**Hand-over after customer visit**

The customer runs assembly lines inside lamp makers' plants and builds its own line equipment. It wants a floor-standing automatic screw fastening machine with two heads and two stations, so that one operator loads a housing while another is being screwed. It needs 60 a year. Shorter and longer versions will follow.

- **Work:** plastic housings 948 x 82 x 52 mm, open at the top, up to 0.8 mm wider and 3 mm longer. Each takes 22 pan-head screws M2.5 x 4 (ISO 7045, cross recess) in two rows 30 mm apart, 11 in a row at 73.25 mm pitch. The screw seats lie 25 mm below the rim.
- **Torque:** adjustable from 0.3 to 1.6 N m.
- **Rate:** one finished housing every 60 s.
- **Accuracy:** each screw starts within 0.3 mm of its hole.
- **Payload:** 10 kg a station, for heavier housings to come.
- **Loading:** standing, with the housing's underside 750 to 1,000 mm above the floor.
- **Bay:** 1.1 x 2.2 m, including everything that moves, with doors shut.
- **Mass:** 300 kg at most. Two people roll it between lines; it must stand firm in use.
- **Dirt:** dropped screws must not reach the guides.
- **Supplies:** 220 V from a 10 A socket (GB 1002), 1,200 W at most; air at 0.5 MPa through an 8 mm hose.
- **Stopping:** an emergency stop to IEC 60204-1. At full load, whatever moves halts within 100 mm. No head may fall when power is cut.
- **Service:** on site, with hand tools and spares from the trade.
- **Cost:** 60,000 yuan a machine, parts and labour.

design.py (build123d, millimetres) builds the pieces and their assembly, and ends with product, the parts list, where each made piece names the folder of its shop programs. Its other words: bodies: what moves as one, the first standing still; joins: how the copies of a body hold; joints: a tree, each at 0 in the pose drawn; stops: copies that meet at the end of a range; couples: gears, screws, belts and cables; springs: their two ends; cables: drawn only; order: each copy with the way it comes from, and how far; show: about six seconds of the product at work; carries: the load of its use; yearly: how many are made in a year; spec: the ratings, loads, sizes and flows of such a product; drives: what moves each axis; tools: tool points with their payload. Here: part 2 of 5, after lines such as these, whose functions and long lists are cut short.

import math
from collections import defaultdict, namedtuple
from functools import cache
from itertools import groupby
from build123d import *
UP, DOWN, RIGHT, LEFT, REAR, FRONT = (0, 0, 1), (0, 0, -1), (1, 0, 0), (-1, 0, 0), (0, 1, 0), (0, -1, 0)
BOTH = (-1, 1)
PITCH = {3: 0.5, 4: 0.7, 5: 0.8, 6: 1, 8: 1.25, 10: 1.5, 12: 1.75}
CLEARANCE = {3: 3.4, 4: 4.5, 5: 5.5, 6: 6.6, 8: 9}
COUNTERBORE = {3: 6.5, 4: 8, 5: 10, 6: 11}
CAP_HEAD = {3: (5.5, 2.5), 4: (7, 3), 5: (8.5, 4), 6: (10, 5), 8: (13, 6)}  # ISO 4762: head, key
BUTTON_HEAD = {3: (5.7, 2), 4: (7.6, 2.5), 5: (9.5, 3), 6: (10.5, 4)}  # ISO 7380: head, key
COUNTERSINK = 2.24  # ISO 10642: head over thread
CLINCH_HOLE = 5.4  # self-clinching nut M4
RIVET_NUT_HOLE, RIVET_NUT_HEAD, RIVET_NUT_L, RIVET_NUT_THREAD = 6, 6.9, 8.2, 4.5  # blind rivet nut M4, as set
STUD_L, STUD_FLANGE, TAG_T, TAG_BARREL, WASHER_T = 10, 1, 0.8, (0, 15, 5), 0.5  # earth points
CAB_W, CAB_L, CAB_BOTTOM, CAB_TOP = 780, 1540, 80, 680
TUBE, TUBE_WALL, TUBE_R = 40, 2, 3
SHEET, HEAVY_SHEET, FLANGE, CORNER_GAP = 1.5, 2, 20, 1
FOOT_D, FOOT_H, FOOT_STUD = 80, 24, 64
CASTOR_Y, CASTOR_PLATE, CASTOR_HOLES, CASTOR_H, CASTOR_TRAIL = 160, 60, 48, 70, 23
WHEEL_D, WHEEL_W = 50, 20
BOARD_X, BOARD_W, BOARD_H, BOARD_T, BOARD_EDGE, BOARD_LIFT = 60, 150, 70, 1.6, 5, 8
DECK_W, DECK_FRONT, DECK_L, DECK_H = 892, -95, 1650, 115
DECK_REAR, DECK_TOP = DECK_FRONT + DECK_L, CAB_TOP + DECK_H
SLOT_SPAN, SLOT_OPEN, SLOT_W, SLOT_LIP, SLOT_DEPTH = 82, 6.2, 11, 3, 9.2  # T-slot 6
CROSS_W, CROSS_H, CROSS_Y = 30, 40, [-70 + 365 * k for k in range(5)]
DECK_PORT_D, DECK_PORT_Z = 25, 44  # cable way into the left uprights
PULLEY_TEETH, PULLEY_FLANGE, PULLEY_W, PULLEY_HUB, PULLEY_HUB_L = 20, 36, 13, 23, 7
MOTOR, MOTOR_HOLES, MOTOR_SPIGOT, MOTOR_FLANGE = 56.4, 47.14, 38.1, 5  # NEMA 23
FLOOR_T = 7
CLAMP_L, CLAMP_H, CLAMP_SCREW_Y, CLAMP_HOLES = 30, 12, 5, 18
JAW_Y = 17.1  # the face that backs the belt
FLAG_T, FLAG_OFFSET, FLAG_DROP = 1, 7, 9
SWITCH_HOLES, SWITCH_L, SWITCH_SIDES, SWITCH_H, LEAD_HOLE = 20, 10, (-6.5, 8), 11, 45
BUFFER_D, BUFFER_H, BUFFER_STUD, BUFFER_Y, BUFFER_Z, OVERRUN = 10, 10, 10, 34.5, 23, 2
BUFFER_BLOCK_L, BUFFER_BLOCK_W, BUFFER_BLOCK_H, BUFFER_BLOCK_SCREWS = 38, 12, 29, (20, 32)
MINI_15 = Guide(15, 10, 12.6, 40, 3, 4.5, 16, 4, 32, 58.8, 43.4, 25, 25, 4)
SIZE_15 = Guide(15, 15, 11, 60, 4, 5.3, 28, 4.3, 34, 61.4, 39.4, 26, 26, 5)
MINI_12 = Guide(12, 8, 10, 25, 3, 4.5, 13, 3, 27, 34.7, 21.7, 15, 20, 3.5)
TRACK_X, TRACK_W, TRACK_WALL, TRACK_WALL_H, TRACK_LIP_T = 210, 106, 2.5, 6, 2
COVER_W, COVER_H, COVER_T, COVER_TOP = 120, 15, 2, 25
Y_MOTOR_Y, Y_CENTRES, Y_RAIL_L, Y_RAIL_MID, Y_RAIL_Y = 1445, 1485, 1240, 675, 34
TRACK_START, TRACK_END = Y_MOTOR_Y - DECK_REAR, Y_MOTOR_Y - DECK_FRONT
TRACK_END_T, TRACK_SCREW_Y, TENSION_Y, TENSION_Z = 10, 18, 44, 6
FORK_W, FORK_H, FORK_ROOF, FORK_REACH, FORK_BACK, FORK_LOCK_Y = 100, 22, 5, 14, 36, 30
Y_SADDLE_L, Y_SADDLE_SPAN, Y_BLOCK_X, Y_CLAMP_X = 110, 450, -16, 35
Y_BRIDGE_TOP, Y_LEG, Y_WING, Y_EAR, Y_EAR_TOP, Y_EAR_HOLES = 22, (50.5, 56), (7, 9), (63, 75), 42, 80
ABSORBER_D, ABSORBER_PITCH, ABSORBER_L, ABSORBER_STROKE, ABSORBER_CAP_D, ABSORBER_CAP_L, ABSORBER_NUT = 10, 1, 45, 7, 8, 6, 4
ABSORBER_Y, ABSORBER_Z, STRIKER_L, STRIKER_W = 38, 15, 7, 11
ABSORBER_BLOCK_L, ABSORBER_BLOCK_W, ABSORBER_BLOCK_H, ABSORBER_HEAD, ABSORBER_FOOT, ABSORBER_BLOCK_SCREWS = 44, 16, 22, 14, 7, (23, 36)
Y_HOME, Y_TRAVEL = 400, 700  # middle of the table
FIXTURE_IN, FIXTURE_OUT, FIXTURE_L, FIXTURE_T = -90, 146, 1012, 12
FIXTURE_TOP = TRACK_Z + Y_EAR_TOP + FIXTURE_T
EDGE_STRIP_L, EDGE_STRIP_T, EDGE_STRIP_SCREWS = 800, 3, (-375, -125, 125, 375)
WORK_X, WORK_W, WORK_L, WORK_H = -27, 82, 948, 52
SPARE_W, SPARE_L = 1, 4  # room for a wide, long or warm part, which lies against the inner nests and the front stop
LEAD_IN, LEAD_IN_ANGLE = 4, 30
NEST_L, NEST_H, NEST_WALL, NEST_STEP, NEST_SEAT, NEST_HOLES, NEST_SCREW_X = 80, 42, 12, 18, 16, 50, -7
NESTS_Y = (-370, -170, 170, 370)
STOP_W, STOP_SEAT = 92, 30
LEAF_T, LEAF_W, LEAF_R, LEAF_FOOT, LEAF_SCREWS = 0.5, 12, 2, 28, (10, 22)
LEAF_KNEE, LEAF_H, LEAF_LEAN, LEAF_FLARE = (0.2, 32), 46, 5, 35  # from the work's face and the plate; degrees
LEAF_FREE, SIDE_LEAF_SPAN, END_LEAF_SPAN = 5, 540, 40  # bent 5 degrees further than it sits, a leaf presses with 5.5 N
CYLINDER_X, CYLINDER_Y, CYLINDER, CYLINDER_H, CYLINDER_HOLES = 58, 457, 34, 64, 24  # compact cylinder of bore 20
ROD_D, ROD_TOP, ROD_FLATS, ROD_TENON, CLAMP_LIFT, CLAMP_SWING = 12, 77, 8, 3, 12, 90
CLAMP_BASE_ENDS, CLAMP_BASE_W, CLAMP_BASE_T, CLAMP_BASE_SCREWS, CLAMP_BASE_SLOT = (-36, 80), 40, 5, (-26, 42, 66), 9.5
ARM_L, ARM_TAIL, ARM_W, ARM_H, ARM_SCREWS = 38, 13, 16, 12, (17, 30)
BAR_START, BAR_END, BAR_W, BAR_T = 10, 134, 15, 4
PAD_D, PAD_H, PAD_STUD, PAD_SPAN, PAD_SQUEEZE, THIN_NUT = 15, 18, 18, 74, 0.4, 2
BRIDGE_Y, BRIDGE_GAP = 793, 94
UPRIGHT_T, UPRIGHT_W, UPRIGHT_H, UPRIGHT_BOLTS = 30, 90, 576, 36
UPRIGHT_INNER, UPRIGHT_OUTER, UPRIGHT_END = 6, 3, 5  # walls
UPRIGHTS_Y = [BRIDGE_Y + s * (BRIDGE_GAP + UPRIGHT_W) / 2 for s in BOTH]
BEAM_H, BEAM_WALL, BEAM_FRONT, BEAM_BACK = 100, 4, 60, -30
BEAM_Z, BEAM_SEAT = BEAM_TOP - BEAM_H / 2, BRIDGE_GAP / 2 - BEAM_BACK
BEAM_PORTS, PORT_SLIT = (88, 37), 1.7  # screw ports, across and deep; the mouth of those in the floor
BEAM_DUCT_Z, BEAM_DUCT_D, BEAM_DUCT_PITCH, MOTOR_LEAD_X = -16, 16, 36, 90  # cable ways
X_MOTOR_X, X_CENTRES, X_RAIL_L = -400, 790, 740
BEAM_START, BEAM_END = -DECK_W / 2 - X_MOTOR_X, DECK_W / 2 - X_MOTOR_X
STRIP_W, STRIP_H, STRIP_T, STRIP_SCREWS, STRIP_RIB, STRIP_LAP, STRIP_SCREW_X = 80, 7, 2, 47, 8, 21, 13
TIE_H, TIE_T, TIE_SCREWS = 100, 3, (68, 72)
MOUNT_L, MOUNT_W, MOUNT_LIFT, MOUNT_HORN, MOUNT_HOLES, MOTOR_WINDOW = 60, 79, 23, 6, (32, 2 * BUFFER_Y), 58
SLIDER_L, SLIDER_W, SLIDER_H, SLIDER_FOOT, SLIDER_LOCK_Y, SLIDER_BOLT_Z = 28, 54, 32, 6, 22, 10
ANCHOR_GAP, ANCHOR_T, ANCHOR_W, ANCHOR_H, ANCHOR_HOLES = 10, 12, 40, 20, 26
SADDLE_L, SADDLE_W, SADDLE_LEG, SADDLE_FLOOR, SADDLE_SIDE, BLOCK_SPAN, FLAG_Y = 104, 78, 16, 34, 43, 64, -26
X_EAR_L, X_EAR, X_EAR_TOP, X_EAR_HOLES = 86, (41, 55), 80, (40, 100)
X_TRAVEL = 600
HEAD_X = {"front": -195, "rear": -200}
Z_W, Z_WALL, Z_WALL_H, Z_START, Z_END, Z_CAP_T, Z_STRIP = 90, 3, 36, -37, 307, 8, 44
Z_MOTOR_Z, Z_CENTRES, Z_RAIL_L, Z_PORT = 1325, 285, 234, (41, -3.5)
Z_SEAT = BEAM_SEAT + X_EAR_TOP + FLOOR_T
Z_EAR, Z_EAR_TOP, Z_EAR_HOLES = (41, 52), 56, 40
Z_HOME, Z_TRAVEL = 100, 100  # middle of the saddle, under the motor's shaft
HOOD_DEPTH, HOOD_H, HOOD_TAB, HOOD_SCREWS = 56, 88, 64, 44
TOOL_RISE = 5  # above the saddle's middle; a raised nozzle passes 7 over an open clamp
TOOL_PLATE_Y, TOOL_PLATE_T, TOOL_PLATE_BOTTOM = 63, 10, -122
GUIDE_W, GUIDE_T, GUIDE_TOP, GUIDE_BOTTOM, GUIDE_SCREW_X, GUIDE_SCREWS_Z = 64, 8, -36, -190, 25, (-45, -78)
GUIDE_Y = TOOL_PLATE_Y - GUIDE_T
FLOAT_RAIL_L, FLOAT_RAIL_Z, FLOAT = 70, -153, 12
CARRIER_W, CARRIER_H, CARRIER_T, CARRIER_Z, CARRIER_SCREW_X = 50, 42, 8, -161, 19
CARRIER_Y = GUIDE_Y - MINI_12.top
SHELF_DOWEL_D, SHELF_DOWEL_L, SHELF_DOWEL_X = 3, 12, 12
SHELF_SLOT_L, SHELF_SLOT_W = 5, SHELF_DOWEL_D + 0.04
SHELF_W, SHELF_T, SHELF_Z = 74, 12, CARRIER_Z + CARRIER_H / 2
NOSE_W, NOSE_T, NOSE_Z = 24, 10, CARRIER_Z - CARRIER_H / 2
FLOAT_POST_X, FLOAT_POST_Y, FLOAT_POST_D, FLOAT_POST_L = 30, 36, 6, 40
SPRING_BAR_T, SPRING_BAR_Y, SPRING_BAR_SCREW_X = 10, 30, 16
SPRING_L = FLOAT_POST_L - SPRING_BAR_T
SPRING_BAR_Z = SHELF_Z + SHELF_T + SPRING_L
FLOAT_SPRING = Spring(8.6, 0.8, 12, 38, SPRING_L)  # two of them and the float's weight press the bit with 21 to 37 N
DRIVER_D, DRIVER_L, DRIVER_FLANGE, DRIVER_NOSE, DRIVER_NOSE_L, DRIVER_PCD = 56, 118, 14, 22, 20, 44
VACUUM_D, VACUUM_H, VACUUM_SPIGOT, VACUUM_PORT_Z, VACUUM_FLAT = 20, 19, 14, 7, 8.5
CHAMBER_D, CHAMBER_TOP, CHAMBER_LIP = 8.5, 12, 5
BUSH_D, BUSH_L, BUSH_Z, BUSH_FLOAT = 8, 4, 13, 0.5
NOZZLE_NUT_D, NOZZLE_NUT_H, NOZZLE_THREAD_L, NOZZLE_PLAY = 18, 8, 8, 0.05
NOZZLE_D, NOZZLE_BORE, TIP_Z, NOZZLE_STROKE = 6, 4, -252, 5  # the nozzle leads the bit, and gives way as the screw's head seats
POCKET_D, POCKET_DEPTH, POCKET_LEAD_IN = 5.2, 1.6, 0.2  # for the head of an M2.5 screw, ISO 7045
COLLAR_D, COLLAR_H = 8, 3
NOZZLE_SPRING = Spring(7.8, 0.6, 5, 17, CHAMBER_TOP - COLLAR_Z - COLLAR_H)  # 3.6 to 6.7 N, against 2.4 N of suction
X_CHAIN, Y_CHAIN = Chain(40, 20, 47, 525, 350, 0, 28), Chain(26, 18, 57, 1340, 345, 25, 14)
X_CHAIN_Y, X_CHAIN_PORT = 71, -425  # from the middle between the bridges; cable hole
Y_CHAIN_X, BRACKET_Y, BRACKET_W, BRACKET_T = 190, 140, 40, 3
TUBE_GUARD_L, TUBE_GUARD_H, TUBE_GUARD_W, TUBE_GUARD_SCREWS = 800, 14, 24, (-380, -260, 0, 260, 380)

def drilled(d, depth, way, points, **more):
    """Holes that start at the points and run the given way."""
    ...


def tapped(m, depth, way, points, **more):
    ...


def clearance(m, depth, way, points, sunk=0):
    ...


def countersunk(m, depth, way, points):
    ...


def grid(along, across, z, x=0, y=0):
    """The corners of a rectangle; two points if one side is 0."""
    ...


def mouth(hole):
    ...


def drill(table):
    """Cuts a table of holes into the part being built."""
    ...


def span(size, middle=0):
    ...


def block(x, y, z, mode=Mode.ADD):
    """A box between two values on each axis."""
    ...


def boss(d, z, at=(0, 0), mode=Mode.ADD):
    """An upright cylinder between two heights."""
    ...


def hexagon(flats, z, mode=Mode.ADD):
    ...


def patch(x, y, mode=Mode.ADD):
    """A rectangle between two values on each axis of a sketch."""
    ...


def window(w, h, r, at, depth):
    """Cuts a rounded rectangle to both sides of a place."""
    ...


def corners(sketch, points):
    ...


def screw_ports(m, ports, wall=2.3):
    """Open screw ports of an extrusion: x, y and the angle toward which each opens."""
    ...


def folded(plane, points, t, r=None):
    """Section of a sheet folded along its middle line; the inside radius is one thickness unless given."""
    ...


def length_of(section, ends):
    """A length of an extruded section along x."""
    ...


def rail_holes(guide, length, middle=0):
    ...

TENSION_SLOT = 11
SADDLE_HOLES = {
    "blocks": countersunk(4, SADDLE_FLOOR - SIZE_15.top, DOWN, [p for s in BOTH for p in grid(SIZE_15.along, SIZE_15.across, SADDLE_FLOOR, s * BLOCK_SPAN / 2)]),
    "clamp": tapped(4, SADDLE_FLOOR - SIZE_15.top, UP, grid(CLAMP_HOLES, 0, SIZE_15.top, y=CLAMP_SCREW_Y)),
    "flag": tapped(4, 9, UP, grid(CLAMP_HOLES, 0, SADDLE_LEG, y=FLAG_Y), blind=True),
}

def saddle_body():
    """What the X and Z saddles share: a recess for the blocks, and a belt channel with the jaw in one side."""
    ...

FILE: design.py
BUFFER_BLOCK_HOLES = {
    "screws": clearance(4, BUFFER_BLOCK_H, DOWN, [(x, 0, BUFFER_BLOCK_H) for x in BUFFER_BLOCK_SCREWS], sunk=10),
    "buffer": tapped(4, BUFFER_STUD + 2, RIGHT, [(0, 0, BUFFER_Z)], blind=True),
}


def make_buffer_block():
    with BuildPart() as stop:
        block((0, BUFFER_BLOCK_L), span(BUFFER_BLOCK_W), (0, BUFFER_BLOCK_H))
        drill(BUFFER_BLOCK_HOLES)
    return stop.part


def buffer_places(saddle_end, way=1, reach=BUFFER_H, off=BUFFER_Y):
    """A pair of blocks whose buffers face a saddle at the end of its travel."""
    return [Location((saddle_end + way * (OVERRUN + reach), y), 90 - 90 * way) for y in span(2 * off)]


def buffer_screws(places, m=4, screws=BUFFER_BLOCK_SCREWS):
    return tapped(m, FLOOR_T, DOWN, [(at * Pos(x, 0)).position for at in places for x in screws])


def axis_floor_holes(centres, rail_l, home, travel):
    """Holes in the floor of an X or Z axis."""
    switch_y = FLAG_Y - FLAG_OFFSET
    return {
        "rail": tapped(4, FLOOR_T, DOWN, [(x, 0, 0) for x in rail_holes(SIZE_15, rail_l, home + travel / 2)]),
        "mount": tapped(4, FLOOR_T, DOWN, grid(*MOUNT_HOLES, 0)),
        "slider": tapped(4, FLOOR_T, DOWN, grid(0, 2 * SLIDER_LOCK_Y, 0, centres)),
        "buffers": buffer_screws(buffer_places(home + travel + SADDLE_L / 2)),
        "switch": tapped(3, FLOOR_T, DOWN, grid(SWITCH_HOLES, 0, 0, home, switch_y)),
        "lead": drilled(8, FLOOR_T, DOWN, [(home - LEAD_HOLE, switch_y, 0)]),
    }


# ---------------------------------------------------------------- Y tracks and fixtures

Y_REAR = Y_MOTOR_Y - Y_HOME - Y_TRAVEL
Y_HALF = (Y_SADDLE_SPAN + Y_SADDLE_L) / 2
ABSORBER_REACH = ABSORBER_STROKE + ABSORBER_CAP_L
ABSORBER_PLACES = [at for end, way in ((Y_REAR - Y_HALF, -1), (Y_REAR + Y_TRAVEL + Y_HALF, 1)) for at in buffer_places(end, way, ABSORBER_REACH, ABSORBER_Y)]
Y_SWITCH = (Y_REAR + Y_TRAVEL + Y_SADDLE_SPAN / 2 + Y_CLAMP_X, CLAMP_SCREW_Y - FLAG_OFFSET)
TRACK_ENDS, TRACK_END_SCREWS = (TRACK_START + TRACK_END_T / 2, TRACK_END - TRACK_END_T / 2), 60
TRACK_BASE_HOLES = {
    "deck": countersunk(5, FLOOR_T, DOWN, [p for y in CROSS_Y for p in grid(0, 2 * TRACK_SCREW_Y, 0, Y_MOTOR_Y - y)]),
    # a screw in every third hole of the rails
    "rails": tapped(3, FLOOR_T, DOWN, [p for x in rail_holes(MINI_15, Y_RAIL_L, Y_RAIL_MID)[::3] for p in grid(0, 2 * Y_RAIL_Y, 0, x)]),
    "switch": tapped(3, FLOOR_T, DOWN, grid(SWITCH_HOLES, 0, 0, *Y_SWITCH)),
    "fork": tapped(4, FLOOR_T, DOWN, grid(0, 2 * FORK_LOCK_Y, 0, Y_CENTRES)),
    "ends": tapped(4, FLOOR_T, DOWN, [p for x in TRACK_ENDS for p in grid(0, TRACK_END_SCREWS, 0, x)]),
    "absorbers": buffer_screws(ABSORBER_PLACES, 5, ABSORBER_BLOCK_SCREWS),
    "motor": tapped(5, FLOOR_T, DOWN, grid(MOTOR_HOLES, MOTOR_HOLES, 0)),
    "spigot": drilled(38.5, FLOOR_T, DOWN, [(0, 0, 0)]),
    "lead": drilled(8, FLOOR_T, DOWN, [(Y_SWITCH[0] + LEAD_HOLE, Y_SWITCH[1], 0)]),
}


def track_base_section():
    with BuildSketch() as section:
        patch(span(TRACK_W), (-FLOOR_T, TRACK_WALL_H))
        patch(span(COVER_W - COVER_T), (TRACK_WALL_H - TRACK_LIP_T, TRACK_WALL_H))  # lips under the cover's edges, too close to them for a screw
        patch(span(TRACK_W - 2 * TRACK_WALL), (0, TRACK_WALL_H), Mode.SUBTRACT)
    return section.sketch


def make_track_base():
    with BuildPart() as base:
        length_of(track_base_section(), (TRACK_START, TRACK_END))
        drill(TRACK_BASE_HOLES)
    return base.part


ABSORBER_BLOCK_HOLES = {
    "screws": countersunk(5, ABSORBER_FOOT, DOWN, [(x, 0, ABSORBER_FOOT) for x in ABSORBER_BLOCK_SCREWS]),
    "absorber": drilled(ABSORBER_D, ABSORBER_HEAD, RIGHT, [(0, 0, ABSORBER_Z)], thread=ABSORBER_PITCH),
}


def make_absorber_block():
    with BuildPart() as stop:
        block((0, ABSORBER_BLOCK_L), span(ABSORBER_BLOCK_W), (0, ABSORBER_FOOT))
        block((0, ABSORBER_HEAD), span(ABSORBER_BLOCK_W), (0, ABSORBER_BLOCK_H))
        drill(ABSORBER_BLOCK_HOLES)
    return stop.part


COVER_SCREW_Z = COVER_TOP - 7
TRACK_COVER_HOLES = {name: clearance(3, COVER_T, (0, -s, 0), [(x, s * COVER_W / 2, COVER_SCREW_Z) for x in TRACK_ENDS]) for name, s in (("left", -1), ("right", 1))}


def track_cover_section():
    with BuildSketch() as section:
        patch(span(COVER_W), (COVER_TOP - COVER_H, COVER_TOP))
        fillet(section.vertices().group_by(Axis.Y)[-1], 1.5)
        patch(span(COVER_W - 2 * COVER_T), (COVER_TOP - COVER_H, COVER_TOP - COVER_T), Mode.SUBTRACT)
    return section.sketch


def make_track_cover():
    with BuildPart() as cover:
        length_of(track_cover_section(), (TRACK_START, TRACK_END))
        drill(TRACK_COVER_HOLES)
    return cover.part


TRACK_END_W, TRACK_END_H = COVER_W - 2 * COVER_T - 0.2, COVER_TOP - COVER_T
TRACK_END_HOLES = {
    "screws": clearance(4, TRACK_END_H, DOWN, grid(0, TRACK_END_SCREWS, TRACK_END_H), sunk=4.5),
    "tension": clearance(4, TRACK_END_T, LEFT, grid(0, 2 * TENSION_Y, TENSION_Z, TRACK_END_T / 2)),
    "left": tapped(3, 8, REAR, [(0, -TRACK_END_W / 2, COVER_SCREW_Z)], blind=True),
    "right": tapped(3, 8, FRONT, [(0, TRACK_END_W / 2, COVER_SCREW_Z)], blind=True),
}


def make_track_end():
    with BuildPart() as end:
        with BuildSketch(Plane.YZ) as outline:
            patch(span(FORK_W), (0, TRACK_END_H))
            patch(span(TRACK_END_W), (COVER_TOP - COVER_H, TRACK_END_H))
            fillet(corners(outline, [(y, COVER_TOP - COVER_H) for y in span(FORK_W)]), 3.5)
        extrude(amount=TRACK_END_T / 2, both=True)
        drill(TRACK_END_HOLES)
    return end.part


IDLER_FORK_HOLES = {
    "shaft": tapped(5, FORK_ROOF, DOWN, [(0, 0, FORK_H)]),
    "tension": tapped(4, 16, LEFT, grid(0, 2 * TENSION_Y, TENSION_Z, FORK_BACK), blind=True),
}
FORK_SEAT = 6


def make_idler_fork():
    """Slides between the track's walls; the idler hangs under its roof."""
    room = PULLEY_FLANGE + 4
    with BuildPart() as fork:
        block((-FORK_REACH, FORK_BACK), span(FORK_W), (0, FORK_H))
        chamfer(fork.edges().filter_by(Axis.Z), 1)
        with BuildSketch():
            Circle(room / 2)
            patch((-room, 0), span(room))
        extrude(amount=FORK_H - FORK_ROOF, mode=Mode.SUBTRACT)
        for level, width in ((0, CLEARANCE[4]), (FORK_SEAT, 11)):
            with BuildSketch(Plane.XY.offset(level)):
                with GridLocations(0, 2 * FORK_LOCK_Y, 1, 2):
                    SlotCenterToCenter(TENSION_SLOT - CLEARANCE[4], width)
            extrude(amount=FORK_H, mode=Mode.SUBTRACT)
        drill(IDLER_FORK_HOLES)
    return fork.part


Y_EAR_Y, DOWEL_D, DOWEL_L = sum(Y_EAR) / 2, 6, 20
Y_SADDLE_HOLES = {
    "blocks": clearance(3, Y_BRIDGE_TOP - MINI_15.top, DOWN, [p for s in BOTH for p in grid(MINI_15.along, MINI_15.across, Y_BRIDGE_TOP, Y_BLOCK_X, s * Y_RAIL_Y)], sunk=3.3),
    "clamp": tapped(4, Y_BRIDGE_TOP - MINI_15.top, DOWN, grid(CLAMP_HOLES, 0, Y_BRIDGE_TOP, Y_CLAMP_X, CLAMP_SCREW_Y)),
    "fixture": tapped(5, 12, DOWN, grid(Y_EAR_HOLES, 2 * Y_EAR_Y, Y_EAR_TOP), blind=True),
    "dowels": drilled(DOWEL_D - 0.03, DOWEL_L / 2 + 2, DOWN, grid(0, 2 * Y_EAR_Y, Y_EAR_TOP), blind=True, reamed=True, cone=DOWEL_D + 0.8),
}


def make_y_saddle():
    """Bridges the rails under the cover, dips under its skirts and rises on both sides."""
    with BuildPart() as saddle:
        with BuildSketch(Plane.YZ):
            patch((0, Y_LEG[1]), (MINI_15.top, Y_BRIDGE_TOP))
            patch(Y_LEG, (Y_WING[0], Y_BRIDGE_TOP))
            patch((Y_LEG[0], Y_EAR[1]), Y_WING)
            patch(Y_EAR, (Y_WING[0], Y_EAR_TOP))
            mirror(about=Plane.YZ)
        extrude(amount=Y_SADDLE_L / 2, both=True)
        block(span(CLAMP_L, Y_CLAMP_X), (JAW_Y, JAW_Y + 8), (MINI_15.top - CLAMP_H, MINI_15.top))
        for x, y, _ in grid(Y_SADDLE_L - STRIKER_L, 2 * ABSORBER_Y, 0):
            block(span(STRIKER_L, x), span(STRIKER_W, y), (ABSORBER_Z - ABSORBER_CAP_D / 2, MINI_15.top))  # meets the whole of an absorber's cap
        drill(Y_SADDLE_HOLES)
    return saddle.part


def leaf_places(rear):
    """Two along the work's outer side, and two at its rear end, which is toward +y or -y."""
    return ([Pos(WORK_X + WORK_W / 2, y) for y in span(SIDE_LEAF_SPAN)]
            + [Location((x, rear * (WORK_L - SPARE_L) / 2), 90 * rear) for x in span(END_LEAF_SPAN, WORK_X)])


NEST_PLACES = [Location((x, y), turn) for y in NESTS_Y for x, turn in zip(span(WORK_W + SPARE_W, WORK_X + SPARE_W / 2), (180, 0))]
STOP_PLACES = [Location((WORK_X, s * ((WORK_L + SPARE_L) / 2 + NEST_STEP)), 90 * s) for s in BOTH]
NEST_SCREWS = grid(0, NEST_HOLES, 0, NEST_SCREW_X)
FIXTURE_PLATE_HOLES = {
    "saddles": clearance(5, FIXTURE_T, DOWN, [p for y in span(Y_SADDLE_SPAN) for p in grid(2 * Y_EAR_Y, Y_EAR_HOLES, FIXTURE_T, y=y)], sunk=5.5),
    "dowels": drilled(DOWEL_D + 0.03, FIXTURE_T, UP, [(s * Y_EAR_Y, s * Y_SADDLE_SPAN / 2, 0) for s in BOTH], reamed=True, cone=DOWEL_D + 1),
    "nests": tapped(5, FIXTURE_T, DOWN, [(at * Pos(x, y, FIXTURE_T)).position for at in NEST_PLACES + STOP_PLACES for x, y, _ in NEST_SCREWS]),
    "leaves": tapped(4, FIXTURE_T, DOWN, [(at * Pos(-x, 0, FIXTURE_T)).position for at in leaf_places(-1) + leaf_places(1)[2:] for x in LEAF_SCREWS]),
    "clamps": tapped(5, FIXTURE_T, DOWN, [p for x in CLAMP_BASE_SCREWS for p in grid(0, 2 * CYLINDER_Y, FIXTURE_T, CYLINDER_X + x)]),
    "bracket": tapped(4, 10, LEFT, [p for s in BOTH for p in grid(0, BRACKET_W / 2, FIXTURE_T / 2, FIXTURE_OUT, s * BRACKET_Y)], blind=True),
    "guard": tapped(4, 10, LEFT, [(FIXTURE_OUT, y, FIXTURE_T / 2) for y in TUBE_GUARD_SCREWS], blind=True),
    "strip": tapped(3, 9, RIGHT, [(FIXTURE_IN, y, FIXTURE_T / 2) for y in EDGE_STRIP_SCREWS], blind=True),
}


def make_fixture_plate():
    with BuildPart() as plate:
        block((FIXTURE_IN, FIXTURE_OUT), span(FIXTURE_L), (0, FIXTURE_T))
        fillet(plate.edges().filter_by(Axis.Z), 2)
        drill(FIXTURE_PLATE_HOLES)
    return plate.part


EDGE_STRIP_HOLES = {"screws": countersunk(3, EDGE_STRIP_T, RIGHT, [(-EDGE_STRIP_T, y, FIXTURE_T / 2) for y in EDGE_STRIP_SCREWS])}


def make_edge_strip():
    with BuildPart() as strip:
        block((-EDGE_STRIP_T, 0), span(EDGE_STRIP_L), (0, FIXTURE_T))
        drill(EDGE_STRIP_HOLES)
    return strip.part


def nest_holes(seat):
    return {"screws": clearance(5, seat, DOWN, [(x, y, seat) for x, y, _ in NEST_SCREWS], sunk=seat - 10)}


def nest(length, seat, face, top):
    """The work lies against the face at this x, whose top has the lead-in."""
    with BuildPart() as piece:
        with BuildSketch(Plane.XZ):
            patch((0, NEST_WALL), (0, NEST_H))
            patch((-NEST_STEP, 0), (0, seat))
            Polygon((face, top), (face, top - LEAD_IN / math.tan(math.radians(LEAD_IN_ANGLE))), (face + LEAD_IN, top), align=None, mode=Mode.SUBTRACT)
        extrude(amount=length / 2, both=True)
        drill(nest_holes(seat))
    return piece.part


def make_nest():
    return nest(NEST_L, NEST_SEAT, 0, NEST_H)


def make_end_stop():
    return nest(STOP_W, STOP_SEAT, -NEST_STEP, STOP_SEAT)


def leaf_point(z, angle):
    return LEAF_KNEE[0] + abs(z - LEAF_KNEE[1]) * math.tan(math.radians(angle)), z


LEAF_FOLD = [(-LEAF_FOOT, LEAF_T / 2), leaf_point(LEAF_T / 2, LEAF_LEAN), LEAF_KNEE, leaf_point(LEAF_H, LEAF_FLARE)]
LEAF_HOLES = {"screws": clearance(4, LEAF_T, DOWN, [(-x, 0, LEAF_T) for x in LEAF_SCREWS])}


def make_work_leaf():
    """Its foot lies under the work, and its knee presses the work against the opposite face."""
    with BuildPart() as leaf:
        extrude(folded(Plane.XZ, LEAF_FOLD, LEAF_T, LEAF_R), amount=LEAF_W / 2, both=True)
        drill(LEAF_HOLES)
    return leaf.part


CLAMP_BASE_HOLES = {"cylinder": countersunk(5, CLAMP_BASE_T, UP, grid(CYLINDER_HOLES, CYLINDER_HOLES, 0))}


def make_clamp_base():
    """Screwed down on both sides of the cylinder."""
    with BuildPart() as base:
        with BuildSketch() as outline:
            patch(CLAMP_BASE_ENDS, span(CLAMP_BASE_W))
            fillet(outline.vertices(), 3)
            with Locations(*[(x, 0) for x in CLAMP_BASE_SCREWS]):
                SlotOverall(CLAMP_BASE_SLOT, CLEARANCE[5], mode=Mode.SUBTRACT)
        extrude(amount=CLAMP_BASE_T)
        drill(CLAMP_BASE_HOLES)
    return base.part


CLAMP_ARM_HOLES = {
    "rod": clearance(5, ARM_H - ROD_TENON, DOWN, [(0, 0, ARM_H)], sunk=5),
    "bar": tapped(4, ARM_H, DOWN, [(-x, 0, ARM_H) for x in ARM_SCREWS]),
}


def make_clamp_arm():
    with BuildPart() as arm:
        block((-ARM_L, ARM_TAIL), span(ARM_W), (0, ARM_H))
        fillet(arm.edges().filter_by(Axis.Z), 1.5)
        block(span(ROD_FLATS + 0.1), span(ARM_W), (0, ROD_TENON), Mode.SUBTRACT)  # keys the arm to the rod's flats
        drill(CLAMP_ARM_HOLES)
    return arm.part


PADS_X = span(PAD_SPAN, WORK_X - CYLINDER_X)
CLAMP_BAR_HOLES = {"arm": clearance(4, BAR_T, DOWN, [(-x, 0, BAR_T) for x in ARM_SCREWS])}


def make_clamp_bar():
    """The far pad lands first and bends it, until both pads share the cylinder's pull."""
    with BuildPart() as bar:
        with BuildSketch() as outline:
            patch((-BAR_END, -BAR_START), span(BAR_W))
            fillet(outline.vertices(), 2)
            with Locations(*[(x, 0) for x in PADS_X]):
                SlotOverall(14, CLEARANCE[4], mode=Mode.SUBTRACT)
        extrude(amount=BAR_T)
        drill(CLAMP_BAR_HOLES)
    return bar.part


# Guard and bracket lie against the fixture plate's edge, with x up from their screws.
TUBE_GUARD_TOP = FIXTURE_T / 2 + TUBE_GUARD_H - SHEET / 2
TUBE_GUARD_FOLD = [(-FIXTURE_T / 2, SHEET / 2), (TUBE_GUARD_TOP, SHEET / 2), (TUBE_GUARD_TOP, TUBE_GUARD_W)]
TUBE_GUARD_HOLES = {name: clearance(4, SHEET, UP, [(0, h.at[1], 0) for h in FIXTURE_PLATE_HOLES[name]]) for name in ("guard", "bracket")}
BRACKET_H = DECK_TOP + 2 * Y_CHAIN.radius - Y_CHAIN.sag - FIXTURE_TOP + FIXTURE_T / 2
BRACKET_REACH = Y_CHAIN_X - FIXTURE_OUT - SHEET
BRACKET_FOLD = [(-FIXTURE_T / 2, BRACKET_T / 2), (BRACKET_H - BRACKET_T / 2, BRACKET_T / 2), (BRACKET_H - BRACKET_T / 2, BRACKET_REACH + Y_CHAIN.w / 2 + 2)]
CHAIN_BRACKET_HOLES = {
    "plate": clearance(4, BRACKET_T, DOWN, grid(0, BRACKET_W / 2, BRACKET_T)),
    "chain": clearance(4, BRACKET_T, LEFT, [(BRACKET_H, 0, z) for z in span(Y_CHAIN.holes, BRACKET_REACH)]),
}


def make_tube_guard():
    with BuildPart() as guard:
        extrude(folded(Plane.XZ, TUBE_GUARD_FOLD, SHEET), amount=TUBE_GUARD_L / 2, both=True)
        drill(TUBE_GUARD_HOLES)
    return guard.part


def make_chain_bracket():
    with BuildPart() as bracket:
        extrude(folded(Plane.XZ, BRACKET_FOLD, BRACKET_T), amount=BRACKET_W / 2, both=True)
        drill(CHAIN_BRACKET_HOLES)
    return bracket.part


# ---------------------------------------------------------------- bridges

BEAM_HEIGHT = BEAM_Z - CAB_TOP
TIE_HEIGHT = UPRIGHT_H - BEAM_H - TIE_H / 2
BEAM_MID = (BEAM_FRONT + BEAM_BACK) / 2
UPRIGHT_PORTS = [(s * (UPRIGHT_W / 2 - 7), UPRIGHT_T - 5, 270 - 45 * s) for s in BOTH]
# x runs up the upright, z outward from its inner face
UPRIGHT_HOLES = {
    "deck access": drilled(COUNTERBORE[6], UPRIGHT_OUTER, DOWN, grid(SLOT_SPAN, UPRIGHT_BOLTS, UPRIGHT_T, DECK_H / 2)),
    "beam access": drilled(COUNTERBORE[4], UPRIGHT_OUTER, DOWN, grid(*BEAM_PORTS, UPRIGHT_T, BEAM_HEIGHT)),
    "deck": clearance(6, UPRIGHT_INNER, DOWN, grid(SLOT_SPAN, UPRIGHT_BOLTS, UPRIGHT_INNER, DECK_H / 2)),
    "beam": clearance(4, UPRIGHT_INNER, DOWN, grid(*BEAM_PORTS, UPRIGHT_INNER, BEAM_HEIGHT)),
    "tie": tapped(5, UPRIGHT_INNER, UP, grid(*TIE_SCREWS[::-1], 0, TIE_HEIGHT)),
    "deck cables": drilled(DECK_PORT_D, UPRIGHT_INNER, UP, [(DECK_PORT_Z, 0, 0)]),
    "beam cables": drilled(BEAM_DUCT_D, UPRIGHT_INNER, UP, [p for k in (-1, 0, 1) for p in grid(0, 2 * (BEAM_MID - BEAM_DUCT_Z), 0, BEAM_HEIGHT + k * BEAM_DUCT_PITCH)]),
    "strip front": tapped(4, UPRIGHT_END, REAR, grid(STRIP_SCREWS, 0, STRIP_SCREW_X, BEAM_HEIGHT, -UPRIGHT_W / 2)),
    "strip rear": tapped(4, UPRIGHT_END, FRONT, grid(STRIP_SCREWS, 0, STRIP_SCREW_X, BEAM_HEIGHT, UPRIGHT_W / 2)),
    "cap": tapped(3, 9, LEFT, [(UPRIGHT_H, y, z) for y, z, _ in UPRIGHT_PORTS], blind=True),
}


def upright_section():
    with BuildSketch() as section:
        patch(span(UPRIGHT_W), (0, UPRIGHT_T))
        fillet(section.vertices().group_by(Axis.Y)[-1], 2)
        patch(span(UPRIGHT_W - 2 * UPRIGHT_END), (UPRIGHT_INNER, UPRIGHT_T - UPRIGHT_OUTER), Mode.SUBTRACT)
        for side in BOTH:
            patch(span(3, side * 27), (0, 1), Mode.SUBTRACT)  # shadow lines down the inner face
        screw_ports(3, UPRIGHT_PORTS)
    return section.sketch


def make_upright():
    with BuildPart() as upright:
        length_of(upright_section(), (0, UPRIGHT_H))
        drill(UPRIGHT_HOLES)
    return upright.part


UPRIGHT_CAP_HOLES = {"screws": clearance(3, SHEET, DOWN, [(y, z, SHEET) for y, z, _ in UPRIGHT_PORTS])}


def make_upright_cap():
    with BuildPart() as cap:
        block(span(UPRIGHT_W), (0, UPRIGHT_T), (0, SHEET))
        fillet(cap.edges().filter_by(Axis.Z), 2)
        drill(UPRIGHT_CAP_HOLES)
    return cap.part


TIE_PLATE_HOLES = {"screws": clearance(5, TIE_T, DOWN, [p for y in UPRIGHTS_Y for p in grid(*TIE_SCREWS, TIE_T, y - BRIDGE_Y)])}


def make_tie_plate():
    with BuildPart() as plate:
        with BuildSketch():
            RectangleRounded(2 * UPRIGHT_W + BRIDGE_GAP, TIE_H, 2)
        extrude(amount=TIE_T)
        drill(TIE_PLATE_HOLES)
    return plate.part


X_HOME = -X_TRAVEL / 2 - X_MOTOR_X
ANCHOR_X = X_CENTRES + SLIDER_L / 2 + ANCHOR_GAP + ANCHOR_T / 2
X_PORTS = [(s * BEAM_PORTS[0] / 2, z, 180 if s > 0 else 0) for s in BOTH for z in span(BEAM_PORTS[1], BEAM_MID)]
WINDOW_R = 6.5


def x_chain_anchor(head):
    return HEAD_X[head] + X_CHAIN.upper - X_CHAIN.lower


def x_beam_section():
    with BuildSketch() as section:
        patch(span(BEAM_H), (BEAM_BACK, BEAM_FRONT))
        fillet(section.vertices().group_by(Axis.Y)[0], 2)
        patch(span(BEAM_H - 2 * BEAM_WALL), (0, BEAM_FRONT), Mode.SUBTRACT)
        patch(span(BEAM_H - 2 * BEAM_WALL), (BEAM_BACK + BEAM_WALL, -FLOOR_T), Mode.SUBTRACT)  # torsion box and cable duct
        screw_ports(4, [p for p in X_PORTS if p[1] > 0])
        with Locations(*[p[:2] for p in X_PORTS if p[1] < 0]):
            Circle((4 - PITCH[4]) / 2, mode=Mode.SUBTRACT)
            patch(span(PORT_SLIT), (0, FLOOR_T / 2), Mode.SUBTRACT)
    return section.sketch


def x_beam_holes(head):
    """The rear beam lies the other way up."""
    top = 1 if head == "front" else -1
    return axis_floor_holes(X_CENTRES, X_RAIL_L, X_HOME, X_TRAVEL) | {
        "anchor": tapped(4, FLOOR_T, DOWN, grid(0, ANCHOR_HOLES, 0, ANCHOR_X)),
        "chain": tapped(4, BEAM_WALL, (0, -top, 0), [(x_chain_anchor(head) - X_MOTOR_X, top * BEAM_H / 2, z) for z in span(X_CHAIN.holes, X_CHAIN_Y - BEAM_SEAT)]),
        "cables": drilled(BEAM_DUCT_D + 2, BEAM_WALL, (0, -top, 0), [(X_CHAIN_PORT - X_MOTOR_X, top * BEAM_H / 2, BEAM_DUCT_Z - 0.5)]),
        "motor lead": drilled(BEAM_DUCT_D + 2, BEAM_WALL, UP, [(MOTOR_LEAD_X, -top * BEAM_DUCT_PITCH, BEAM_BACK)]),
        "left": tapped(4, 16, RIGHT, [(BEAM_START, y, z) for y, z, _ in X_PORTS], blind=True),
        "right": tapped(4, 16, LEFT, [(BEAM_END, y, z) for y, z, _ in X_PORTS], blind=True),
    }


def x_beam(head):
    with BuildPart() as beam:
        length_of(x_beam_section(), (BEAM_START, BEAM_END))
        window(MOTOR_WINDOW, MOTOR_WINDOW, WINDOW_R, Pos(), -BEAM_BACK)
        drill(x_beam_holes(head))
    return beam.part


def make_front_beam():
    return x_beam("front")


def make_rear_beam():
    return x_beam("rear")


def strip_section():
    """One cover profile serves X and Z."""
    with BuildSketch() as section:
        patch(span(STRIP_W), (0, STRIP_H))
        fillet(section.vertices().group_by(Axis.Y)[-1], 1.5)
        patch(span(STRIP_W - 2 * STRIP_T), (0, STRIP_H - STRIP_T), Mode.SUBTRACT)
        for y in span(STRIP_SCREWS):
            for rib in span(STRIP_RIB - 1, y):
                patch(span(1.6, rib), (0, STRIP_H))  # a rib on each side of the screws
    return section.sketch


X_STRIP_ENDS, Z_STRIP_ENDS = span(DECK_W + 2 * STRIP_LAP), (Z_START - Z_CAP_T, Z_END + Z_CAP_T)
X_COVER_HOLES = {"screws": clearance(4, STRIP_T, DOWN, grid(DECK_W + 2 * STRIP_SCREW_X, STRIP_SCREWS, STRIP_H))}
Z_COVER_HOLES = {"screws": clearance(3, STRIP_T, DOWN, grid(Z_END - Z_START + Z_CAP_T, STRIP_SCREWS, STRIP_H, (Z_START + Z_END) / 2))}


def make_x_cover():
    with BuildPart() as cover:
        length_of(strip_section(), X_STRIP_ENDS)
        drill(X_COVER_HOLES)
    return cover.part


X_SADDLE_HOLES = SADDLE_HOLES | {"head": tapped(5, 12, DOWN, grid(*X_EAR_HOLES, X_EAR_TOP), blind=True)}


def make_x_saddle():
    """Its two ears reach out through the slits above and below the cover."""
    stem = (X_EAR[0], BEAM_H / 2 - BEAM_WALL - 1)
    with BuildPart() as saddle:
        saddle_body()
        for s in BOTH:
            block(span(SADDLE_L), (s * 31, s * SADDLE_W / 2), (SADDLE_SIDE, BEAM_FRONT - 2))
            block(span(SADDLE_L), (s * 31, s * stem[1]), (BEAM_FRONT - 10, BEAM_FRONT - 2))
            block(span(X_EAR_L), (s * stem[0], s * stem[1]), (BEAM_FRONT - 2, X_EAR_TOP))
            block(span(X_EAR_L), (s * X_EAR[0], s * X_EAR[1]), (BEAM_FRONT + 1, X_EAR_TOP))
        drill(X_SADDLE_HOLES)
    return saddle.part


# ---------------------------------------------------------------- heads

Z_PORTS = [(s * Z_PORT[0], Z_PORT[1], 0 if s > 0 else 180) for s in BOTH]
Z_BODY_HOLES = axis_floor_holes(Z_CENTRES, Z_RAIL_L, Z_HOME, Z_TRAVEL) | {
    "saddle": countersunk(5, FLOOR_T, DOWN, grid(*X_EAR_HOLES[::-1], 0, Z_MOTOR_Z - BEAM_Z)),
    "top": tapped(4, 12, RIGHT, [(Z_START, y, z) for y, z, _ in Z_PORTS], blind=True),
    "bottom": tapped(4, 12, LEFT, [(Z_END, y, z) for y, z, _ in Z_PORTS], blind=True),
}


def z_body_section():
    with BuildSketch() as section:
        patch(span(Z_W), (-FLOOR_T, Z_WALL_H))
        patch(span(Z_W - 2 * Z_WALL), (0, Z_WALL_H), Mode.SUBTRACT)
        for side in BOTH:
            patch(span(1.2, side * Z_W / 2), span(4, Z_WALL_H - 12), Mode.SUBTRACT)  # shadow line
        screw_ports(4, Z_PORTS, 1.5)
    return section.sketch


def make_z_body():
    with BuildPart() as body:
        length_of(z_body_section(), (Z_START, Z_END))
        window(MOTOR_WINDOW, MOTOR_WINDOW, WINDOW_R, Pos(), FLOOR_T)
        drill(Z_BODY_HOLES)
    return body.part


HOOD_SCREW_Y = 22

Z_CAP_HOLES = {
    "body": clearance(4, Z_CAP_T, DOWN, [(y, z, Z_CAP_T) for y, z, _ in Z_PORTS]),
    "tension": clearance(5, Z_CAP_T, DOWN, [(0, SLIDER_BOLT_Z, Z_CAP_T)]),
    "hood": tapped(4, Z_CAP_T, DOWN, grid(HOOD_SCREWS, 0, Z_CAP_T, y=HOOD_SCREW_Y)),
    "cover": tapped(3, 8, FRONT, grid(STRIP_SCREWS, 0, Z_CAP_T / 2, y=Z_STRIP), blind=True),
}


def make_z_cap():
    with BuildPart() as cap:
        block(span(Z_W), (-FLOOR_T, Z_STRIP), (0, Z_CAP_T))
        chamfer(cap.edges().filter_by(Axis.Z).group_by(Axis.Y)[-1], (Z_W - STRIP_W) / 2)
        drill(Z_CAP_HOLES)
    return cap.part


def make_z_cover():
    with BuildPart() as cover:
        length_of(strip_section(), Z_STRIP_ENDS)
        drill(Z_COVER_HOLES)
    return cover.part


Z_EAR_SCREWS = [(k * Z_EAR_HOLES, y) for k in (-1, 0, 1) for y in span(sum(Z_EAR))]
Z_SADDLE_HOLES = SADDLE_HOLES | {"tool": tapped(4, 12, DOWN, [(x - TOOL_RISE, y, Z_EAR_TOP) for x, y in Z_EAR_SCREWS], blind=True)}


def make_z_saddle():
    with BuildPart() as saddle:
        saddle_body()
        for s in BOTH:
            block(span(SADDLE_L), (s * SADDLE_W / 2, s * Z_EAR[1]), (Z_WALL_H + 1, SADDLE_SIDE))
            block(span(SADDLE_L), (s * Z_EAR[0], s * Z_EAR[1]), (SADDLE_SIDE, Z_EAR_TOP))
        drill(Z_SADDLE_HOLES)
    return saddle.part


# y runs from the Z body's rail seat toward the tool, z down from the hood's top
HOOD_CHAIN_Y = X_CHAIN_Y - Z_SEAT
HOOD_SIDES = (-FLOOR_T - 1 - HOOD_DEPTH, -FLOOR_T - 1)
HOOD_FOLD = [((SHEET - Z_W) / 2, HOOD_H), ((SHEET - Z_W) / 2, SHEET / 2), ((Z_W - SHEET) / 2, SHEET / 2), ((Z_W - SHEET) / 2, HOOD_H)]
MOTOR_HOOD_HOLES = {
    "cap": clearance(4, SHEET, UP, grid(HOOD_SCREWS, 0, 0, y=HOOD_SCREW_Y)),
    "chain": clearance(4, SHEET, UP, grid(0, X_CHAIN.holes, 0, y=HOOD_CHAIN_Y)),
}


def make_motor_hood():
    with BuildPart() as hood:
        extrude(folded(Plane.XZ.offset(-sum(HOOD_SIDES) / 2), HOOD_FOLD, SHEET), amount=HOOD_DEPTH / 2, both=True)
        with BuildSketch() as tabs:
            patch(span(HOOD_TAB), (HOOD_CHAIN_Y - X_CHAIN.w / 2 - 2, HOOD_SCREW_Y + 8))
            fillet(tabs.vertices(), 3)
        extrude(amount=SHEET)
        drill(MOTOR_HOOD_HOLES)
    return hood.part


GUIDE_SCREWS = [(s * GUIDE_SCREW_X, z) for s in BOTH for z in GUIDE_SCREWS_Z]
TOOL_PLATE_HOLES = {
    "saddle": clearance(4, TOOL_PLATE_T, REAR, [(y, TOOL_PLATE_Y, x) for x, y in Z_EAR_SCREWS], sunk=4.4),
    "guide": tapped(4, TOOL_PLATE_T, REAR, [(x, TOOL_PLATE_Y, z) for x, z in GUIDE_SCREWS]),
}


def make_tool_plate():
    with BuildPart() as plate:
        block(span(2 * Z_EAR[1]), (TOOL_PLATE_Y, TOOL_PLATE_Y + TOOL_PLATE_T), (TOOL_PLATE_BOTTOM, SADDLE_L / 2))
        chamfer(plate.edges().filter_by(Axis.Y), 1)
        drill(TOOL_PLATE_HOLES)
    return plate.part


SPRING_BAR_SCREWS = [(s * SPRING_BAR_SCREW_X, SPRING_BAR_Z + SPRING_BAR_T / 2) for s in BOTH]
GUIDE_PLATE_HOLES = {
    "plate": clearance(4, GUIDE_T, REAR, [(x, GUIDE_Y, z) for x, z in GUIDE_SCREWS], sunk=4.4),
    "rail": tapped(3, GUIDE_T, REAR, [(0, GUIDE_Y, z) for z in rail_holes(MINI_12, FLOAT_RAIL_L, FLOAT_RAIL_Z)]),
    "bar": clearance(4, GUIDE_T, FRONT, [(x, TOOL_PLATE_Y, z) for x, z in SPRING_BAR_SCREWS], sunk=4.4),
}


def make_guide_plate():
    with BuildPart() as plate:
        block(span(GUIDE_W), (GUIDE_Y, TOOL_PLATE_Y), (GUIDE_BOTTOM, GUIDE_TOP))
        chamfer(plate.edges().filter_by(Axis.Y), 1)
        drill(GUIDE_PLATE_HOLES)
    return plate.part


SPRING_BAR_HOLES = {
    "posts": drilled(FLOAT_POST_D + 0.3, SPRING_BAR_T, DOWN, grid(2 * FLOAT_POST_X, 0, SPRING_BAR_Z + SPRING_BAR_T, y=FLOAT_POST_Y), cone=FLOAT_POST_D + 1),
    "guide": tapped(4, 11, FRONT, [(x, GUIDE_Y, z) for x, z in SPRING_BAR_SCREWS], blind=True),
}


def make_spring_bar():
    """Backs the float springs; the lug under it ends the float."""
    lug = span(16)
    with BuildPart() as bar:
        with BuildSketch(Plane.XZ.offset(-GUIDE_Y)) as outline:
            patch(span(SHELF_W), (SPRING_BAR_Z, SPRING_BAR_Z + SPRING_BAR_T))
            patch(lug, (SPRING_BAR_Z - SPRING_L + FLOAT, SPRING_BAR_Z))
            fillet(corners(outline, [(x, SPRING_BAR_Z) for x in lug]), 6)
        extrude(amount=GUIDE_Y - SPRING_BAR_Y)
        drill(SPRING_BAR_HOLES)
    return bar.part


def carrier_screws(z):
    return grid(2 * CARRIER_SCREW_X, 0, z, y=CARRIER_Y - CARRIER_T / 2)


def shelf_dowels(fit, depth, way, z, **more):
    """They bring the driver and the nozzle into one line."""
    return drilled(SHELF_DOWEL_D + fit, depth, way, grid(2 * SHELF_DOWEL_X, 0, z, y=CARRIER_Y - CARRIER_T / 2), reamed=True, cone=SHELF_DOWEL_D + 0.6, **more)


def dowel_slot(z, depth):
    """A shelf sits on one dowel by a reamed hole, and on the other by this slot, which takes up the error in their distance."""
    with BuildSketch(Plane.XY.offset(z)) as slot:
        with Locations((SHELF_DOWEL_X, CARRIER_Y - CARRIER_T / 2)):
            SlotOverall(SHELF_SLOT_L, SHELF_SLOT_W)
    extrude(slot.sketch, amount=depth, mode=Mode.SUBTRACT)


CARRIER_HOLES = {
    "block": clearance(3, CARRIER_T, REAR, [(x, CARRIER_Y - CARRIER_T, z) for x in span(MINI_12.across) for z in span(MINI_12.along, CARRIER_Z)], sunk=3),
    "top": tapped(4, 12, DOWN, carrier_screws(SHELF_Z), blind=True),
    "bottom": tapped(4, 12, UP, carrier_screws(NOSE_Z), blind=True),
    "dowels": [h for way, z in ((DOWN, SHELF_Z), (UP, NOSE_Z)) for h in shelf_dowels(-0.02, SHELF_DOWEL_L / 2 + 1.5, way, z, blind=True)],
}


def make_carrier():
    with BuildPart() as carrier:
        block(span(CARRIER_W), (CARRIER_Y - CARRIER_T, CARRIER_Y), (NOSE_Z, SHELF_Z))
        drill(CARRIER_HOLES)
        for hole in CARRIER_HOLES["dowels"]:
            with Locations(mouth(hole) * Pos(Z=-hole.depth)):  # the drill's point
                Cone(0, hole.d / 2 - 0.1, 0.8, align=(Align.CENTER, Align.CENTER, Align.MAX), mode=Mode.SUBTRACT)
    return carrier.part


DRIVER_SCREWS = [(-DRIVER_PCD / 2, 0), (0, -DRIVER_PCD / 2), (DRIVER_PCD / 2, 0)]
DRIVER_SHELF_HOLES = {
    "nose": drilled(DRIVER_NOSE, SHELF_T, DOWN, [(0, 0, SHELF_Z + SHELF_T)], cone=DRIVER_NOSE + 1),
    "carrier": clearance(4, SHELF_T, DOWN, carrier_screws(SHELF_Z + SHELF_T)),
    "dowel": shelf_dowels(0.02, SHELF_T, UP, SHELF_Z)[:1],
    "posts": tapped(5, SHELF_T, DOWN, grid(2 * FLOAT_POST_X, 0, SHELF_Z + SHELF_T, y=FLOAT_POST_Y)),
    "driver": clearance(4, SHELF_T, UP, [(x, y, SHELF_Z) for x, y in DRIVER_SCREWS], sunk=4.4),
}


def make_driver_shelf():
    with BuildPart() as shelf:
        block(span(SHELF_W), (-DRIVER_D / 2 - 2, CARRIER_Y), (SHELF_Z, SHELF_Z + SHELF_T))
        fillet(shelf.edges().filter_by(Axis.Z).group_by(Axis.Y)[0], DRIVER_D / 2)
        drill(DRIVER_SHELF_HOLES)
        dowel_slot(SHELF_Z, SHELF_T)
    return shelf.part


NOZZLE_SHELF_HOLES = {
    "body": drilled(VACUUM_SPIGOT, NOSE_T, DOWN, [(0, 0, NOSE_Z)], reamed=True, cone=VACUUM_SPIGOT + 1),
    "carrier": clearance(4, NOSE_T, UP, carrier_screws(NOSE_Z - NOSE_T)),
    "dowel": shelf_dowels(0.02, NOSE_T, DOWN, NOSE_Z)[:1],
}


def make_nozzle_shelf():
    heel = CARRIER_Y - 12
    with BuildPart() as shelf:
        with BuildSketch(Plane.XY.offset(NOSE_Z - NOSE_T)) as outline:
            Circle(NOSE_W / 2)
            patch(span(NOSE_W), (0, heel))
            patch(span(CARRIER_W), (heel, CARRIER_Y))
            fillet(corners(outline, [(x, heel) for x in span(NOSE_W)]), 8)
        extrude(amount=NOSE_T)
        drill(NOZZLE_SHELF_HOLES)
        dowel_slot(NOSE_Z - NOSE_T, NOSE_T)
    return shelf.part


VACUUM_SPIGOT_L, SPIGOT_PLAY, NOZZLE_THREAD = NOSE_T - 0.5, 0.05, 10
VACUUM_BODY_HOLES = {"port": tapped(5, 5.5, LEFT, [(VACUUM_FLAT, 0, VACUUM_PORT_Z)])}


def make_vacuum_body():
    with BuildPart() as body:
        boss(VACUUM_D, (0, VACUUM_H))
        boss(VACUUM_SPIGOT - SPIGOT_PLAY, (-VACUUM_SPIGOT_L, 0))
        ends = body.edges().filter_by(GeomType.CIRCLE).group_by(Axis.Z)
        chamfer(ends[0] + ends[-1], 0.5)
        boss(CHAMBER_D, (-VACUUM_SPIGOT_L, CHAMBER_TOP), mode=Mode.SUBTRACT)
        boss(CHAMBER_LIP, (CHAMBER_TOP, VACUUM_H), mode=Mode.SUBTRACT)  # the lip seats the bush and the spring, and ends the nozzle's stroke
        boss(BUSH_D + BUSH_FLOAT, (BUSH_Z, VACUUM_H), mode=Mode.SUBTRACT)  # the bush centres itself on the bit, and the suction seals it on the lip
        block((VACUUM_FLAT, VACUUM_D), span(VACUUM_D), (0, VACUUM_H), Mode.SUBTRACT)  # seat for the fitting's sealing ring
        drill({"nozzle": tapped(NOZZLE_THREAD, NOZZLE_THREAD_L + 2, UP, [(0, 0, -VACUUM_SPIGOT_L)], blind=True)} | VACUUM_BODY_HOLES)
    return body.part


NOZZLE_RELIEF, SOLDER_GAP = (8, 2.5), 0.1


def make_nozzle_nut():
    """Knurled; it draws the vacuum body down onto its shelf, and its bronze bore guides the ground nozzle."""
    with BuildPart() as nut:
        boss(NOZZLE_NUT_D, (-NOZZLE_NUT_H, 0))
        chamfer(nut.edges().filter_by(GeomType.CIRCLE), 0.5)
        boss(NOZZLE_RELIEF[0], (0, NOZZLE_RELIEF[1]))
        boss(NOZZLE_THREAD, (NOZZLE_RELIEF[1], NOZZLE_THREAD_L))
        chamfer(nut.edges().group_by(Axis.Z)[-1], 1)
        boss(NOZZLE_D, (-NOZZLE_NUT_H, NOZZLE_THREAD_L), mode=Mode.SUBTRACT)
    return nut.part


NOZZLE_L = NOSE_Z + CHAMBER_TOP - NOZZLE_STROKE - TIP_Z


def make_nozzle_tube():
    """A screw's domed head shuts the bore at the floor of the pocket."""
    with BuildPart() as tube:
        boss(NOZZLE_D - NOZZLE_PLAY, (0, NOZZLE_L))
        boss(NOZZLE_BORE, (0, NOZZLE_L), mode=Mode.SUBTRACT)
        boss(POCKET_D, (0, POCKET_DEPTH), mode=Mode.SUBTRACT)
        chamfer(tube.edges().group_by(Axis.Z)[0].sort_by(SortBy.RADIUS)[0], POCKET_LEAD_IN)
    return tube.part


def make_nozzle_collar():
    with BuildPart() as collar:
        boss(COLLAR_D, (0, COLLAR_H))
        boss(NOZZLE_D + SOLDER_GAP, (0, COLLAR_H), mode=Mode.SUBTRACT)
    return collar.part


def coil(spring):
    with BuildPart() as coils:
        boss(spring.d, (0, spring.fitted))
        boss(spring.d - 2 * spring.wire, (0, spring.fitted), mode=Mode.SUBTRACT)
    return coils.part


def make_float_spring():
    return coil(FLOAT_SPRING)


def make_nozzle_spring():
    return coil(NOZZLE_SPRING)


# ---------------------------------------------------------------- bought parts

@cache
def make_cap_screw(m, length):
    head, key = CAP_HEAD[m]
    with BuildPart() as screw:
        boss(m, (-length, 0))
        boss(head, (0, m))
        hexagon(key, (0.45 * m, m), Mode.SUBTRACT)
    return screw.part


@cache
def make_button_screw(m, length):
    (head, key), high = BUTTON_HEAD[m], 0.55 * m
    with BuildPart() as screw:
        with BuildSketch(Plane.XZ):
            Polygon((0, -length), (m / 2, -length), (m / 2, 0), (head / 2, 0), (0.46 * head, 0.4 * high), (0.65 * key, high), (0, high), align=None)
        revolve()
        hexagon(key, (0.3 * high, high), Mode.SUBTRACT)
    return screw.part


@cache
def make_countersunk_screw(m, length):
    with BuildPart() as screw:
        with BuildSketch(Plane.XZ):
            Polygon((0, -length), (m / 2, -length), (m / 2, (1 - COUNTERSINK) * m / 2), (COUNTERSINK * m / 2, 0), (0, 0), align=None)
        revolve()
        hexagon(BUTTON_HEAD[m][1], (-0.45 * m, 0), Mode.SUBTRACT)
    return screw.part


@cache
def make_set_screw(m, length):
    with BuildPart() as screw:
        boss(m, (-length, 0))
        hexagon(m / 2, (-m / 2, 0), Mode.SUBTRACT)
    return screw.part


def make_hex_screw(m, length):
    with BuildPart() as screw:
        boss(m, (-length, 0))
        hexagon(1.6 * m, (0, 0.7 * m))
    return screw.part


def make_lock_nut():
    with BuildPart() as nut:
        hexagon(7, (0, 3.2))
        boss(6.6, (3.2, 5))
        boss(4, (0, 5), mode=Mode.SUBTRACT)
    return nut.part


def make_rivet_nut():
    """As set, flush in its countersink."""
    body, head, neck, fold = RIVET_NUT_HOLE / 2, RIVET_NUT_HEAD / 2, 2.35, RIVET_NUT_THREAD - RIVET_NUT_L
    with BuildPart() as nut:
        with BuildSketch(Plane.XZ):
            Polygon((2, -RIVET_NUT_L), (body, -RIVET_NUT_L), (body, body - head), (head, 0), (neck, 0), (neck, fold), (2, fold), align=None)
            patch((neck, 1.35 * body), (-TUBE_WALL - 1.2, -TUBE_WALL))
        revolve()
    return nut.part


def make_weld_stud():
    with BuildPart() as stud:
        boss(12, (0, STUD_FLANGE))
        boss(4, (0, STUD_L))
    return stud.part


def make_nut(m, flats, high):
    with BuildPart() as nut:
        hexagon(flats, (0, high))
        boss(m, (0, high), mode=Mode.SUBTRACT)
    return nut.part


def ring(outside, bore, length):
    with BuildPart() as piece:
        boss(outside, (0, length))
        boss(bore, (0, length), mode=Mode.SUBTRACT)
    return piece.part


def make_clinch_nut():
    with BuildPart() as nut:
        boss(CLINCH_HOLE, (-0.9, 0))
        boss(7.9, (0, 2))
        boss(4, (-0.9, 2), mode=Mode.SUBTRACT)
    return nut.part


SLOT_NUT_T, SLOT_NUT_RIB = 5, 0.9


def make_slot_nut():
    with BuildPart() as nut:
        block(span(17), span(10.6), (-SLOT_NUT_T, 0))
        chamfer(nut.edges().filter_by(Axis.X).group_by(Axis.Z)[0], 1.8)
        block(span(17), span(5.9), (0, SLOT_NUT_RIB))
        boss(6, (-SLOT_NUT_T, SLOT_NUT_RIB), mode=Mode.SUBTRACT)
    return nut.part


def make_dowel(d, length):
    with BuildPart() as pin:
        boss(d, (0, length))
        chamfer(pin.edges().filter_by(GeomType.CIRCLE), d / 10)
    return pin.part


def make_standoff():
    with BuildPart() as standoff:
        hexagon(5.5, (0, BOARD_LIFT))
        boss(3, (-5, 0))
        boss(3, (BOARD_LIFT - 6, BOARD_LIFT), mode=Mode.SUBTRACT)
    return standoff.part


def make_earth_tag():
    with BuildPart() as tag:
        boss(9, (0, TAG_T))
        block(span(5), (0, TAG_BARREL[1]), (0, TAG_T))
        block(span(5), span(10, TAG_BARREL[1]), (0, TAG_BARREL[2]))
        boss(4.3, (0, TAG_T), mode=Mode.SUBTRACT)
    return tag.part


def make_foot_pad():
    with BuildPart() as pad:
        with BuildSketch(Plane.XZ):
            with BuildLine():
                Polyline((12, FOOT_H), (0, FOOT_H), (0, 0), (FOOT_D / 2, 0), (FOOT_D / 2, 7))
                RadiusArc((FOOT_D / 2, 7), (12, FOOT_H), -45)
            make_face()
        revolve()
    return pad.part


def make_foot_stud():
    with BuildPart() as stud:
        boss(24, (FOOT_H, FOOT_H + 2))
        hexagon(19, (FOOT_H + 2, FOOT_H + 14))
        boss(12, (FOOT_H, FOOT_H + FOOT_STUD))
    return stud.part


AXLE = (CASTOR_TRAIL, WHEEL_D / 2 - CASTOR_H)
CASTOR_BOLTS = {"plate": clearance(6, 2, UP, grid(CASTOR_HOLES, CASTOR_HOLES, -2))}


def make_castor_fork():
    with BuildPart() as fork:
        with BuildSketch(Plane.XZ):
            Polygon((-16, -10), (AXLE[0] - 7, AXLE[1] - 4), (AXLE[0] + 8, AXLE[1]), (26, -10), align=None)
            with Locations(AXLE):
                Circle(8)
        extrude(amount=WHEEL_W / 2 + 3, both=True)
        block(span(2 * WHEEL_D), span(WHEEL_W + 1), (-CASTOR_H, -12.5), Mode.SUBTRACT)
        with BuildSketch(Plane.XZ):
            Polygon((24, -10), (24, -12.5), (44, -17.5), (62, -17.5), (62, -15), (45, -15), align=None)  # brake pedal
            with Locations(AXLE):
                Circle(3)
        extrude(amount=WHEEL_W / 2 + 1, both=True)
        boss(40, (-10, -2))
        with BuildSketch():
            RectangleRounded(CASTOR_PLATE, CASTOR_PLATE, 6)
        extrude(amount=-2)
        drill(CASTOR_BOLTS)
    return fork.part


def make_castor_wheel():
    with BuildPart() as wheel:
        with BuildSketch(Plane.XZ):
            with Locations(AXLE):
                Circle(WHEEL_D / 2)
                Circle(3.1, mode=Mode.SUBTRACT)
        extrude(amount=WHEEL_W / 2, both=True)
        fillet([e for e in wheel.edges().filter_by(GeomType.CIRCLE) if e.radius > 10], 4)
    return wheel.part
